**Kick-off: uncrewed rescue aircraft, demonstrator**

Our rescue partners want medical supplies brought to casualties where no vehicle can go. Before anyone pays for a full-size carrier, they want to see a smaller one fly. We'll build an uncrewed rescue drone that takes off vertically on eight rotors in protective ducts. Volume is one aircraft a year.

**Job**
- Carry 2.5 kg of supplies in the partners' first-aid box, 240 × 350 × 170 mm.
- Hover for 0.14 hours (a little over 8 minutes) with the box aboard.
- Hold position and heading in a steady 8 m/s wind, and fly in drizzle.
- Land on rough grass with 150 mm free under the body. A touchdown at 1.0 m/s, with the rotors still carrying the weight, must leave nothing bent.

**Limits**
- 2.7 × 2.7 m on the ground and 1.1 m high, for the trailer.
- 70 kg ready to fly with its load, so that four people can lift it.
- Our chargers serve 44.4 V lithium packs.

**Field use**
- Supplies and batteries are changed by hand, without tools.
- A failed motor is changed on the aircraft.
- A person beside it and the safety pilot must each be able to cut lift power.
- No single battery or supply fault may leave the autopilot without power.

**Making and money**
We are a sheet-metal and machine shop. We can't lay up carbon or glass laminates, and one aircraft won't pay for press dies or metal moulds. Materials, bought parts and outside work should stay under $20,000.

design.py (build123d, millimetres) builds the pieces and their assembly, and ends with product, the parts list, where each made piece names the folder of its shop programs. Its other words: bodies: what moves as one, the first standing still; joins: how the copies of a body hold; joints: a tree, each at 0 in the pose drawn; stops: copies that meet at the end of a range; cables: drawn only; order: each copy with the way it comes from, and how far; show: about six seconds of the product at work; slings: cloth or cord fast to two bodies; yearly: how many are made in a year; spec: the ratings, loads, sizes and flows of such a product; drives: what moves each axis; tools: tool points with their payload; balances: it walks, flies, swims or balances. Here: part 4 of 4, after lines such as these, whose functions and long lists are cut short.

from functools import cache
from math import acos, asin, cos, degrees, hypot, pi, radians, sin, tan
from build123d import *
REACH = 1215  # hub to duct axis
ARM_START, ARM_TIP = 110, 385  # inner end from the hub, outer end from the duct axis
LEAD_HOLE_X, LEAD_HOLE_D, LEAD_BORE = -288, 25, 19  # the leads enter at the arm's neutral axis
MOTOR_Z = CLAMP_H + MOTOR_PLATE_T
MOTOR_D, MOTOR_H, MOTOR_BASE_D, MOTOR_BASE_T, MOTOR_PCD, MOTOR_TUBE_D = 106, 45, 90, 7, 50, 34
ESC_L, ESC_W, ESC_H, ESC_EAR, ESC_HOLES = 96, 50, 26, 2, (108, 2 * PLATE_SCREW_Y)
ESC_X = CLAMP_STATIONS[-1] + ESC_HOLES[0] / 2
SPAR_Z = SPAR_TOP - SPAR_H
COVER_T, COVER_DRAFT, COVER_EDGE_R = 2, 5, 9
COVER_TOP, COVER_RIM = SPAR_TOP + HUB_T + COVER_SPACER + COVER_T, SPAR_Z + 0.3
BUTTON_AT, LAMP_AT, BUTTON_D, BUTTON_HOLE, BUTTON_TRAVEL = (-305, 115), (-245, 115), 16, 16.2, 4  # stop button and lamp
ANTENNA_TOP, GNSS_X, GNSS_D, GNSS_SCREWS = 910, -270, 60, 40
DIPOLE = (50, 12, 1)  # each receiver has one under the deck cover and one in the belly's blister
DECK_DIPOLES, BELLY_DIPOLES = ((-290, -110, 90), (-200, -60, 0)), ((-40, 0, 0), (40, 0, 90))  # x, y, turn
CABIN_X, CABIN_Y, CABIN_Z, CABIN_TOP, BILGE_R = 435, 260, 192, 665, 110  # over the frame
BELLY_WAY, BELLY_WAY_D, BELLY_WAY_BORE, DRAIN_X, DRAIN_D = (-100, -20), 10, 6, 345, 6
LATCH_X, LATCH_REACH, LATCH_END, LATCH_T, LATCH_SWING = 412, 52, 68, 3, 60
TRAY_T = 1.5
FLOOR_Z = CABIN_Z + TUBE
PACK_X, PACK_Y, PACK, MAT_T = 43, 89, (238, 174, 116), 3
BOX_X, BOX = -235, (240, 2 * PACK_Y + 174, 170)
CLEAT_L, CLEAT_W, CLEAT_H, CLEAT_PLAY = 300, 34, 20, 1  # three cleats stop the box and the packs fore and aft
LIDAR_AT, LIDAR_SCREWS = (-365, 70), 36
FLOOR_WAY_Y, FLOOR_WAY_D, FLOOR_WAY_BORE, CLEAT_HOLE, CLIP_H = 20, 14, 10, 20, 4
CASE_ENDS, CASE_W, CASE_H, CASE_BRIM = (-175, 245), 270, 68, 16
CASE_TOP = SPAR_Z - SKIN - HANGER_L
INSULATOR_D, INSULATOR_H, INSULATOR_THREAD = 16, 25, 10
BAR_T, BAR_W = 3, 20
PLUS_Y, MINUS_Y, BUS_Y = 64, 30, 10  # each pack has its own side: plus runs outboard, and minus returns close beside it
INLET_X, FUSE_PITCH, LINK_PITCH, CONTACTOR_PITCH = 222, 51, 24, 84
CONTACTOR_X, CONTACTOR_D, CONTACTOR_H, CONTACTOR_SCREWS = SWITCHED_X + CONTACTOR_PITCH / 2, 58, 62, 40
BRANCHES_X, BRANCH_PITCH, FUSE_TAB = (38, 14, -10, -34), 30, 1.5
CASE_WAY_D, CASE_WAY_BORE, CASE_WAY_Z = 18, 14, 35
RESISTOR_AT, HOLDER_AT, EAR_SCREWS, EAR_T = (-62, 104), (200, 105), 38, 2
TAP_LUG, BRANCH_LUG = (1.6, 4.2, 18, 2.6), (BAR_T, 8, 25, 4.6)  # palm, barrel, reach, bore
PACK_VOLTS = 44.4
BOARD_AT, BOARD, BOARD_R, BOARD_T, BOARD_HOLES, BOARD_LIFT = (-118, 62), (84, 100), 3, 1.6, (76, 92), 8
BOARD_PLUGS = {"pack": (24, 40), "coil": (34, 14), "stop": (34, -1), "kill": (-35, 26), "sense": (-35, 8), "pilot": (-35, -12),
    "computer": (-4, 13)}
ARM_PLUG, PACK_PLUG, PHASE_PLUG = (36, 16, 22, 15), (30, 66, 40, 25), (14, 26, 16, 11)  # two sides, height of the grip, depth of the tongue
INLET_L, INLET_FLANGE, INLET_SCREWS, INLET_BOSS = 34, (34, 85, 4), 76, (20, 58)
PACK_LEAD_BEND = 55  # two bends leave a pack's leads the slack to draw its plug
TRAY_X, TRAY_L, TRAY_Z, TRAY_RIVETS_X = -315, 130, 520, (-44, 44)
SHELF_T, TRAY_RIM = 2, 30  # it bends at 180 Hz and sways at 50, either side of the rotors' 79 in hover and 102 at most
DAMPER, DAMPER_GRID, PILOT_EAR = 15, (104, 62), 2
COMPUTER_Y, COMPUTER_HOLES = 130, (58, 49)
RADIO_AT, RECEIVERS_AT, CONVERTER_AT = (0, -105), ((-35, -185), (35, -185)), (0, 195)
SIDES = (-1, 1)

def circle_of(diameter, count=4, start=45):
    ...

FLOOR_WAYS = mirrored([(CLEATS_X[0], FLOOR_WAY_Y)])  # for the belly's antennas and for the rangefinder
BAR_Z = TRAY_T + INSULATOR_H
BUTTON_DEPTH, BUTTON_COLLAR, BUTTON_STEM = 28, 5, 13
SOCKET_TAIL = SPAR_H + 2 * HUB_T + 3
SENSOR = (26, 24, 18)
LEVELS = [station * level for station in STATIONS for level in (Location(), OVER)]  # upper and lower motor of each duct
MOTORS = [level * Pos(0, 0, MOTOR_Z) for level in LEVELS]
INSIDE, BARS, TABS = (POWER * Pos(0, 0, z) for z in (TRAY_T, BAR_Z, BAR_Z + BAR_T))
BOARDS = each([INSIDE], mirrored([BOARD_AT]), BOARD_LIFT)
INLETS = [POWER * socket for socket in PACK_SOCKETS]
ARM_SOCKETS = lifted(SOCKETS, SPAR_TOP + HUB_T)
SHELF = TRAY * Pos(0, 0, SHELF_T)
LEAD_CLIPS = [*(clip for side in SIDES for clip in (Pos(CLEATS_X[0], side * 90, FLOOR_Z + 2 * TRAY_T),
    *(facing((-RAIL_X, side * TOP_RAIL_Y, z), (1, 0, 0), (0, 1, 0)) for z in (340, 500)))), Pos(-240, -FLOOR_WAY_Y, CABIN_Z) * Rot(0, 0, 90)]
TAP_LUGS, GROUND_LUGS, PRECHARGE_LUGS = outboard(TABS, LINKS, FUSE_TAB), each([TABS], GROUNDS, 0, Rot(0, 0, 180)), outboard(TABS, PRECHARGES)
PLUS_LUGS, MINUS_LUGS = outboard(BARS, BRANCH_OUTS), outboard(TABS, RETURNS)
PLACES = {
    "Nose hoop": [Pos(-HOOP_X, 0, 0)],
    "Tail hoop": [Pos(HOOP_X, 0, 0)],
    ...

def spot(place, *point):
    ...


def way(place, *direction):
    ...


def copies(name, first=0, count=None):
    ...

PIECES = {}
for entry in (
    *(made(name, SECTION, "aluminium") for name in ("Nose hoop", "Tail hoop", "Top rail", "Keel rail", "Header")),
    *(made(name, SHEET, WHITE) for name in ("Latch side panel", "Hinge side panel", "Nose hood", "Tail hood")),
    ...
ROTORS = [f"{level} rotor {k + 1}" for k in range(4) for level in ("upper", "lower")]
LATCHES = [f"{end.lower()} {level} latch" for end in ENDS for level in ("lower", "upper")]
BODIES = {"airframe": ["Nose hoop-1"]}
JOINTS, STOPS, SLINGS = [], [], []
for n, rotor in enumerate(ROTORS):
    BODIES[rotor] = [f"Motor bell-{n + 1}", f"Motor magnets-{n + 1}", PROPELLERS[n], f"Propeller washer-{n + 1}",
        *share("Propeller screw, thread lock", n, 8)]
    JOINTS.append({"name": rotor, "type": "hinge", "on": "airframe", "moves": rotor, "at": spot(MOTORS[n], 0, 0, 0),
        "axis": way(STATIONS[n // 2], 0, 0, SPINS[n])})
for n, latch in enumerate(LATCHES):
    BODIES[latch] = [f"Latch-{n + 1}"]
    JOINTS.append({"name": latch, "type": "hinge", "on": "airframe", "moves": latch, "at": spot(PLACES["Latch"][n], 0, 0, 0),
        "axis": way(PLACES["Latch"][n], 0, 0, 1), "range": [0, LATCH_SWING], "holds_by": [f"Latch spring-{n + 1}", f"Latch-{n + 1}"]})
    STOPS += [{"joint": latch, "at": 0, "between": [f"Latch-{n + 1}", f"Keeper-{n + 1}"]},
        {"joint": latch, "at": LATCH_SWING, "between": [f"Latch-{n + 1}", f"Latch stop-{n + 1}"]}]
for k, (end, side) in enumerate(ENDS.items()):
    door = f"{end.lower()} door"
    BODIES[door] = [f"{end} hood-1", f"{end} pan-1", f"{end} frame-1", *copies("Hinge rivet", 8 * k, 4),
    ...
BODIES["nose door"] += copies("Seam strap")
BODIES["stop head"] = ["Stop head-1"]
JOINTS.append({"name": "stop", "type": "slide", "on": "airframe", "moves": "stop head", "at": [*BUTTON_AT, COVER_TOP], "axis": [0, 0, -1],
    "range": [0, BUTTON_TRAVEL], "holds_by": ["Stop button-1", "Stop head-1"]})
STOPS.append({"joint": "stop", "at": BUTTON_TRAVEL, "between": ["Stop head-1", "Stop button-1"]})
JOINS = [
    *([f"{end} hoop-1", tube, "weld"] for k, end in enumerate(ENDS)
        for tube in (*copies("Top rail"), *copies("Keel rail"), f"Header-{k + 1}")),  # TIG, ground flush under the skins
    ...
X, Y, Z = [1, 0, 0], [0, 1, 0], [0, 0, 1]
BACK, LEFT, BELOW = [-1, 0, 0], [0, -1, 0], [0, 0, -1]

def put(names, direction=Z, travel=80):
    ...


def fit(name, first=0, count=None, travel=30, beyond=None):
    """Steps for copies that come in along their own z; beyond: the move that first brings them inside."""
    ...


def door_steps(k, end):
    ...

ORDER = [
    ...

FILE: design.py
    # packs and payload, doors and latches
    {"put": copies("Battery"), "path": [[0, 0, CLEAT_H + 5], [600, 0, 0]]},
    {"put": ["Supply box-1"], "path": [[0, 0, CLEAT_H + 5], [-400, 0, 0]]},
    {"put": copies("Battery strap") + copies("Box strap"), "in_place": "threaded"}, *fit("Battery plug", travel=200),
    *door_steps(0, "Nose"), *door_steps(1, "Tail"), {"put": copies("Door stay"), "in_place": "threaded"}, *fit("Latch washer"),
    *(put(f"Latch-{n + 1}", LEFT) | {"turn": {"at": spot(place, 0, 0, 0), "axis": way(place, 0, 0, 1), "angle": LATCH_SWING / 2}}
      for n, place in enumerate(PLACES["Latch"])),
    *fit("Latch spring"), *fit("Latch bush"), *fit("Latch screw, thread lock"), *fit("Latch stop"), *fit("Stop rivet"),
]

# The electrics
# Traction rail 44.4 V, 340 A in hover and 880 A at the peak of all eight drives. Each pack (750 A) gives half of that through its own leads (35 mm2),
#   plug (450 A), fuse (500 A) and contactor (500 A) to the plus busbar, and takes it back from the minus busbar through its own sensor (600 A).
# Each motor (110 A peak): a 125 A fuse, leads of 10 mm2, a 120 A plug on the deck, a 150 A controller and a 120 A plug for the three phases.
#   The autopilot's signal comes through the deck plug too; the controller senses the rotor by its back-EMF, brakes it and reports its speed.
# Avionics, 5 V: each pack has a supply board (3 A) behind a 5 A fuse, ahead of its contactor, and each board feeds one of the autopilot's two inputs.
#   Either alone carries the autopilot with satellite receiver, rangefinder, sensors and radios (1.3 A). The computer has a converter and fuse of its own.
# Arming, from the safety pilot's remote: each board charges the bus through its 22 ohm resistor, gives up after a second, and closes its contactor
#   at 90% of the pack's voltage. The lamp on the deck is fed from the bus, so it also shows a welded contactor.
# Stop: the button on the deck breaks the feed of both coils and of both precharge switches, and so leaves the bus dead. So does the remote's kill,
#   by a receiver of its own that both boards feed. A lost link is no kill: the contactors stay in, and the autopilot lands.
WORLD = Location()
RED, DARK = "red rubber", "black rubber"


def cable(size, finish, *points):
    return {"d": size, "finish": finish, "through": [["airframe", spot(place, *at), way(place, *toward)] for place, at, toward in points]}


def run(size, finish, *points):
    return cable(size, finish, *[(WORLD, at, toward) for at, toward in points])


LANES = ((1, 6, RED), (-1, 6, DARK), (0, 3, "white rubber"))  # plus, minus, signal
PILOT_TOP, PACK_TOP = DAMPER + 17, FLOOR_Z + TRAY_T + MAT_T + PACK[2]


def arm_lead(n, lane, size, finish):
    """From a controller along its arm to its plug on the deck."""
    level, hand, root = LEVELS[n], 1 - 2 * (n % 2), ARM_START - REACH
    inside, hole = (8 if lane else 15, 4.5 * lane), LEAD_HOLE_X - (0 if lane else 5)
    plug, height, wide = PLACES["Arm plug"][n], 11 + 7 * lane * hand, 0 if lane else 4
    return cable(size, finish, (level, (ESC_X - ESC_L / 2, 8 * lane, MOTOR_Z + 11), BACK),
        (level, (hole + 54, 20 + 6 * lane, 40 - 2 * lane), (-1, 1, -0.3)), (level, (hole + 30, 48 + 2 * lane, 20 + 2 * lane), (-0.6, 0, -1)),
        (level, (hole + 2, 21.5, 3.3 * lane), (-0.45, -1, 0)), (level, (hole - 26, *inside), BACK), (level, (-420, *inside), BACK),
        (level, (root + 60, *inside), BACK), (level, (root, *inside), BACK),
        (plug, (-40 + wide, -hand * 20, height + 3), (0, hand, -0.1)), (plug, (-ARM_PLUG[0] / 2, 0, height), X))

def socket_lead(n, lane, size, finish):
    """From a socket's tail over the power box: plus and minus loop in through its side, and the signal runs on to the autopilot."""
    tail = ARM_SOCKETS[n] * Pos((-10, 2, 10)[lane], 0, -SOCKET_TAIL)
    x, y, z = tail.position
    side = 1 if y > 0 else -1
    rank = sorted(range(8), key=lambda m: (ARM_SOCKETS[m].position.Y * side < 0, -ARM_SOCKETS[m].position.X)).index(n)
    if not lane:
        rail = side * (4 + 4 * rank)
        return run(size, finish, ((x, y, z), BELOW), ((x - 16, y + (rail - y) / 4, z - 11), (-1, (rail - y) / 60, 0)),
            ((min(x - 70, -40), rail, z - 11), BACK), ((-200, rail, z - 13), BACK), (on_shelf(38, rail, PILOT_TOP), BELOW))
    branch, level = BRANCHES_X[rank], CASE_TOP + (13 if lane > 0 else 20)
    wall, toward = CASE_TOP - CASE_WAY_Z + 3.3 * lane, Vector(branch - x, side * CASE_W / 2 - y).normalized()
    lug = (PLUS_LUGS if lane > 0 else MINUS_LUGS)[rank + 4 * (side < 0)]
    over = [((branch - 10, side * (PLUS_Y + BRANCH_PITCH / 2), CASE_TOP - BAR_Z - 19), (0, -side, 0))] * (lane < 0)
    return run(size, finish, ((x, y, z), BELOW), (Vector(x, y, level) + toward * (z - level), toward),
        ((branch, side * (CASE_W / 2 + 8), level), (0, side, 0)), ((branch, side * (CASE_W / 2 + 6 + (level - wall) / 2), (level + wall) / 2), BELOW),
        ((branch, side * CASE_W / 2, wall), (0, -side, 0)), *over, (spot(lug, BRANCH_LUG[2], 0, BRANCH_LUG[1] / 2), (0, -side, 0)))


def pack_lead(side, pole):
    """A pack's two leads run side by side up to its plug; pole is 1 for plus and -1 for minus."""
    x, y = CASE_ENDS[1] + INLET_L + PACK_PLUG[2] / 2 + 4, (PLUS_Y + MINUS_Y) / 2
    z = INLETS[0].position.Z - PACK_PLUG[0] / 2
    fore, aft = (Vector(u, side * (v + 6 * pole), (PACK_TOP + z) / 2) for u, v in ((PACK_X + 100, PACK_Y), (x, y)))
    along, rise = (aft - fore).normalized() * PACK_LEAD_BEND, Vector(0, 0, PACK_LEAD_BEND)
    return run(11, RED if pole > 0 else DARK, ((fore.X, fore.Y, PACK_TOP), Z),
        (fore - rise, Z), (fore + along, along), (aft - along, along), (aft + rise, Z),
        ((x, side * (y + pole * (PLUS_Y - MINUS_Y) / 2), z), Z))


def in_clip(n, beside=0):
    return spot(LEAD_CLIPS[n], beside, 0, CLIP_H)


def on_shelf(x, y, z):
    return spot(SHELF, x, y, z)


def board_leads(k):
    """What hangs on one supply board; inside the box, z counts from its back."""
    side, board = SIDES[k], BOARDS[k]
    at = lambda x, y, z, *toward: (INSIDE, (x, side * y, z), (toward[0], side * toward[1], toward[2]))
    plug = lambda name, dx=0, dy=0, out=1: (board, (BOARD_PLUGS[name][0] + dx, BOARD_PLUGS[name][1] + dy, BOARD_T), (0, 0, out))
    lug = lambda lugs: (lugs[k], (TAP_LUG[2], 0, TAP_LUG[1] / 2), X)
    wall = lambda n: (INSIDE, (CASE_ENDS[0], side * BOARD_AT[1] + circle_of(8, 6)[n][0], CASE_WAY_Z - TRAY_T + circle_of(8, 6)[n][1]), BACK)
    world = lambda point, toward: (WORLD, point, toward)
    rim = lambda y, lift, *toward: world((TRAY_X + TRAY_L / 2 - 2, y, TRAY_Z + TRAY_RIM + lift), toward or (-1, 0, 0.3))
    ahead, pack_y = -side * BOARD_AT[1], side * BOARD_AT[1] + BOARD_PLUGS["pack"][1]
    (holder_x, holder_y), (resistor_x, resistor_y) = HOLDER_AT, RESISTOR_AT
    button = lambda x, y: world((x, y, COVER_TOP - BUTTON_DEPTH), Z)
    leads = [
        cable(2.5, RED, lug(TAP_LUGS), at(holder_x - 14, holder_y - 10, 42, 1, 0.3, 0), at(holder_x, holder_y - 7, 22, 0, 0, -1)),
        cable(2.5, RED, at(holder_x, holder_y + 7, 22, 0, 0, 1), at(150, holder_y + 4, 54, -1, 0, 0), at(-40, holder_y, 56, -1, 0, 0),
            plug("pack", out=-1)),
        cable(2.5, DARK, lug(GROUND_LUGS), at(20, BUS_Y + 4, 54, -1, 0, 0), at(-50, BUS_Y + 10, 56, -1, 0.3, 0), plug("pack", 4, out=-1)),
        cable(2, RED, plug("pack", 8), at(resistor_x - 14, (side * pack_y + resistor_y) / 2, 46, 0.5, 0.5, 0),
            at(resistor_x, resistor_y + 8, 14, 0, 0, -1)),
        cable(2, RED, lug(PRECHARGE_LUGS), at(resistor_x, resistor_y - 22, 34, 0, 1, 0), at(resistor_x, resistor_y - 8, 14, 0, 0, -1)),
        *(cable(2, finish, at(CONTACTOR_X - CONTACTOR_D / 2, PLUS_Y + dy, 52, -1, 0, 0), at(-40, PLUS_Y - 10 + dy, 58, -1, 0, 0),
            plug("coil", 0, 1 + side * dy, -1)) for finish, dy in ((RED, -1), (DARK, 1))),
        cable(3, DARK, plug("kill"), wall(0), rim(-90 - 8 * k, 12 + 4 * k, -1, -1, 0.2),
            world(on_shelf(RECEIVERS_AT[1][0] + 10 * k, RECEIVERS_AT[1][1], 11), BELOW)),
        cable(3, DARK, plug("sense"), wall(5), rim(0.8 * ahead, 10), world(on_shelf(26, -side * 16, PILOT_TOP), BELOW)),
        cable(3, RED, plug("pilot"), wall(3), rim(0.9 * ahead, 14), world(on_shelf(18, -side * 16, PILOT_TOP), BELOW)),
        cable(3, DARK, at(INLET_X - FUSE_PITCH / 2, MINUS_Y, INSULATOR_H + BAR_T + SENSOR[2], 0, 0, 1), at(150, MINUS_Y - 4, 60, -1, 0, 0),
            at(-60, MINUS_Y, 60, -1, 0, 0), wall(1), rim(0.7 * ahead, 10), world(on_shelf(26, -side * 8, PILOT_TOP), BELOW)),
        cable(3, DARK, plug("stop", 0, 5), at(-130, BOARD_AT[1], 42, -1, 0, 0), wall(2), world((-200, ahead * 0.8, CASE_TOP + 6), (-0.4, 0.5, 1)),
            world((BUTTON_AT[0] + 30, BUTTON_AT[1] - 30 + 6 * k, SPAR_Z - 14), (-1, 1, 0.3)), button(BUTTON_AT[0], BUTTON_AT[1] + 4 * side))]
    if k:
        return leads + [cable(3, DARK, plug("stop", 0, 1), at(-130, BOARD_AT[1] - 8, 38, -1, 0, 0), wall(4),
            world((-196, ahead * 0.6, CASE_TOP), (-0.3, 0.8, 1)), world((LAMP_AT[0] + 8, LAMP_AT[1] - 30, SPAR_Z - 8), (-0.3, 1, 0.3)), button(*LAMP_AT))]
    return leads + [cable(3, RED, plug("computer"), wall(4), rim(ahead + 30, 12, -1, 1, 0.2),
        world(on_shelf(CONVERTER_AT[0] + 18, CONVERTER_AT[1], 14), BELOW))]


def down_the_hoop(side, beside=0):
    """From over the tray's front rim down the nose hoop and through the floor."""
    first, (x, y) = 3 * (side > 0), FLOOR_WAYS[side > 0]
    return [((-388, side * 208 + beside, TRAY_Z + 54), (-0.1, side, -0.3)), (in_clip(first + 2, beside), BELOW), (in_clip(first + 1, beside), BELOW),
        ((-384 + beside, side * 180, FLOOR_Z + 34), (0.1, -side, -0.5)), (in_clip(first, beside), (0, -side, 0)),
        ((x + beside, y + side * 22, FLOOR_Z + 20), (0, -side, 0)), ((x + beside, y, FLOOR_Z), BELOW)]


CABLES = [
    *(lead(n, *lane) for lead in (arm_lead, socket_lead) for n in range(8) for lane in LANES),
    *(cable(6, DARK, (plug, (0, y, PHASE_PLUG[2]), Z), (motor, (-MOTOR_BASE_D / 2 + abs(y) / 12, y, 3.5), X))
        for plug, motor in zip(PLACES["Phase plug"], MOTORS) for y in (-7, 0, 7)),
    *(pack_lead(side, pole) for side in SIDES for pole in SIDES),
    *board_leads(0), *board_leads(1),
    *(run(1.5, DARK, (on_shelf(x - 12, y, 11), Z), ((dx, dy, SPAR_Z - 20), Z), ((dx, dy, COVER_TOP - COVER_T - DIPOLE[2]), Z))
        for (x, y), (dx, dy, _) in zip(RECEIVERS_AT, DECK_DIPOLES)),
    *(run(1.5, DARK, (on_shelf(x - 12, y - 7, 11), Z), *down_the_hoop(-1, beside), ((-345, -FLOOR_WAY_Y + beside, CABIN_Z + 5), X),
        (in_clip(6, beside), X), ((BELLY_WAY[0] - 12, BELLY_WAY[1] + beside, CABIN_Z + 9), X), ((BELLY_WAY[0], BELLY_WAY[1] + beside, CABIN_Z), BELOW),
        ((BELLY_WAY[0] + 14, BELLY_WAY[1] + beside, CABIN_Z - 11), X), (spot(dipole, 0, 0, DIPOLE[2]), (1, 0.3, -0.5)))
        for (x, y), dipole, beside in zip(RECEIVERS_AT, PLACES["Receiver antenna"][2:], (-0.8, 0.8))),
    run(3, RED, (on_shelf(CONVERTER_AT[0] - 18, CONVERTER_AT[1], 14), Z), (on_shelf(0, 172, 36), (1, -1, 0)), (on_shelf(22, COMPUTER_Y + 22, 8.6), BELOW)),
    run(4, DARK, ((GNSS_X, 0, COVER_TOP), BELOW), ((GNSS_X, 0, COVER_TOP - 30), BELOW), (on_shelf(18, 0, PILOT_TOP), BELOW)),
    run(3, DARK, ((0, 0, COVER_TOP - 9), BELOW), ((0, 0, SPAR_Z - 8), BELOW), ((-25, -28, SPAR_Z - 40), (-1, -0.7, 0)),
        ((-200, -95, SPAR_Z - 36), BACK), (on_shelf(RADIO_AT[0] + 18, RADIO_AT[1], 13), BELOW)),
    run(3, DARK, (on_shelf(RADIO_AT[0] - 18, RADIO_AT[1], 13), Z), (on_shelf(-28, -60, 52), Y), (on_shelf(-39, -16, PILOT_TOP), BELOW)),
    run(3, DARK, (on_shelf(*RECEIVERS_AT[0], 11), Z), (on_shelf(-42, -90, 60), Y), (on_shelf(-41, -8, PILOT_TOP), BELOW)),
    run(3, DARK, (on_shelf(-15, COMPUTER_Y - 24, 8.6), Z), (on_shelf(-28, 60, 52), LEFT), (on_shelf(-39, 16, PILOT_TOP), BELOW)),
    run(3, DARK, (on_shelf(-41, 6, PILOT_TOP), Z), ((-365, 100, TRAY_Z + 66), (-0.3, 1, 0)), *down_the_hoop(1),
        ((LIDAR_AT[0], LIDAR_AT[1] - LIDAR_SCREWS / 2 - 5, CABIN_Z + 6), Y)),
]

product = {
    "name": "Eight-rotor ducted rescue drone",
    "yearly": 1,
    "pieces": PIECES,
    "bodies": BODIES,
    "joins": JOINS,
    "joints": JOINTS,
    "stops": STOPS,
    "slings": SLINGS,
    "drives": [{"joint": rotor, "by": [f"Motor stator-{n + 1}", f"Motor bell-{n + 1}"], "rated": 4, "peak": 6.5, "speed": 36000}
        for n, rotor in enumerate(ROTORS)],
    "tools": [{"on": "Floor-1", "at": [BOX_X, 0, FLOOR_Z + TRAY_T], "payload_kg": 2.5}],
    "balances": True,
    "cables": CABLES,
    "order": ORDER,
    "show": [
        {"move": dict.fromkeys(LATCHES, LATCH_SWING), "seconds": 0.4},
        {"move": {"nose door": 95, "tail door": 95}, "seconds": 1.1},
        {"move": {"nose door": 0, "tail door": 0}, "seconds": 1.1},
        {"move": dict.fromkeys(LATCHES, 0), "seconds": 0.4},
        {"move": dict.fromkeys(ROTORS, 2160), "seconds": 3.5, "steady": True},
    ],
    # full thrust is 275 N a duct at 6,100 rpm; 100 N of wind on a duct takes 1.1 mm of the 7.5 at the blades' tips
    "spec": {"grams": 64000, "size": [2410, 2410, ANTENNA_TOP], "volts": PACK_VOLTS, "watts": 15100, "run_hours": 0.14, "use": "outdoor",
        "rpm": 4720},
}
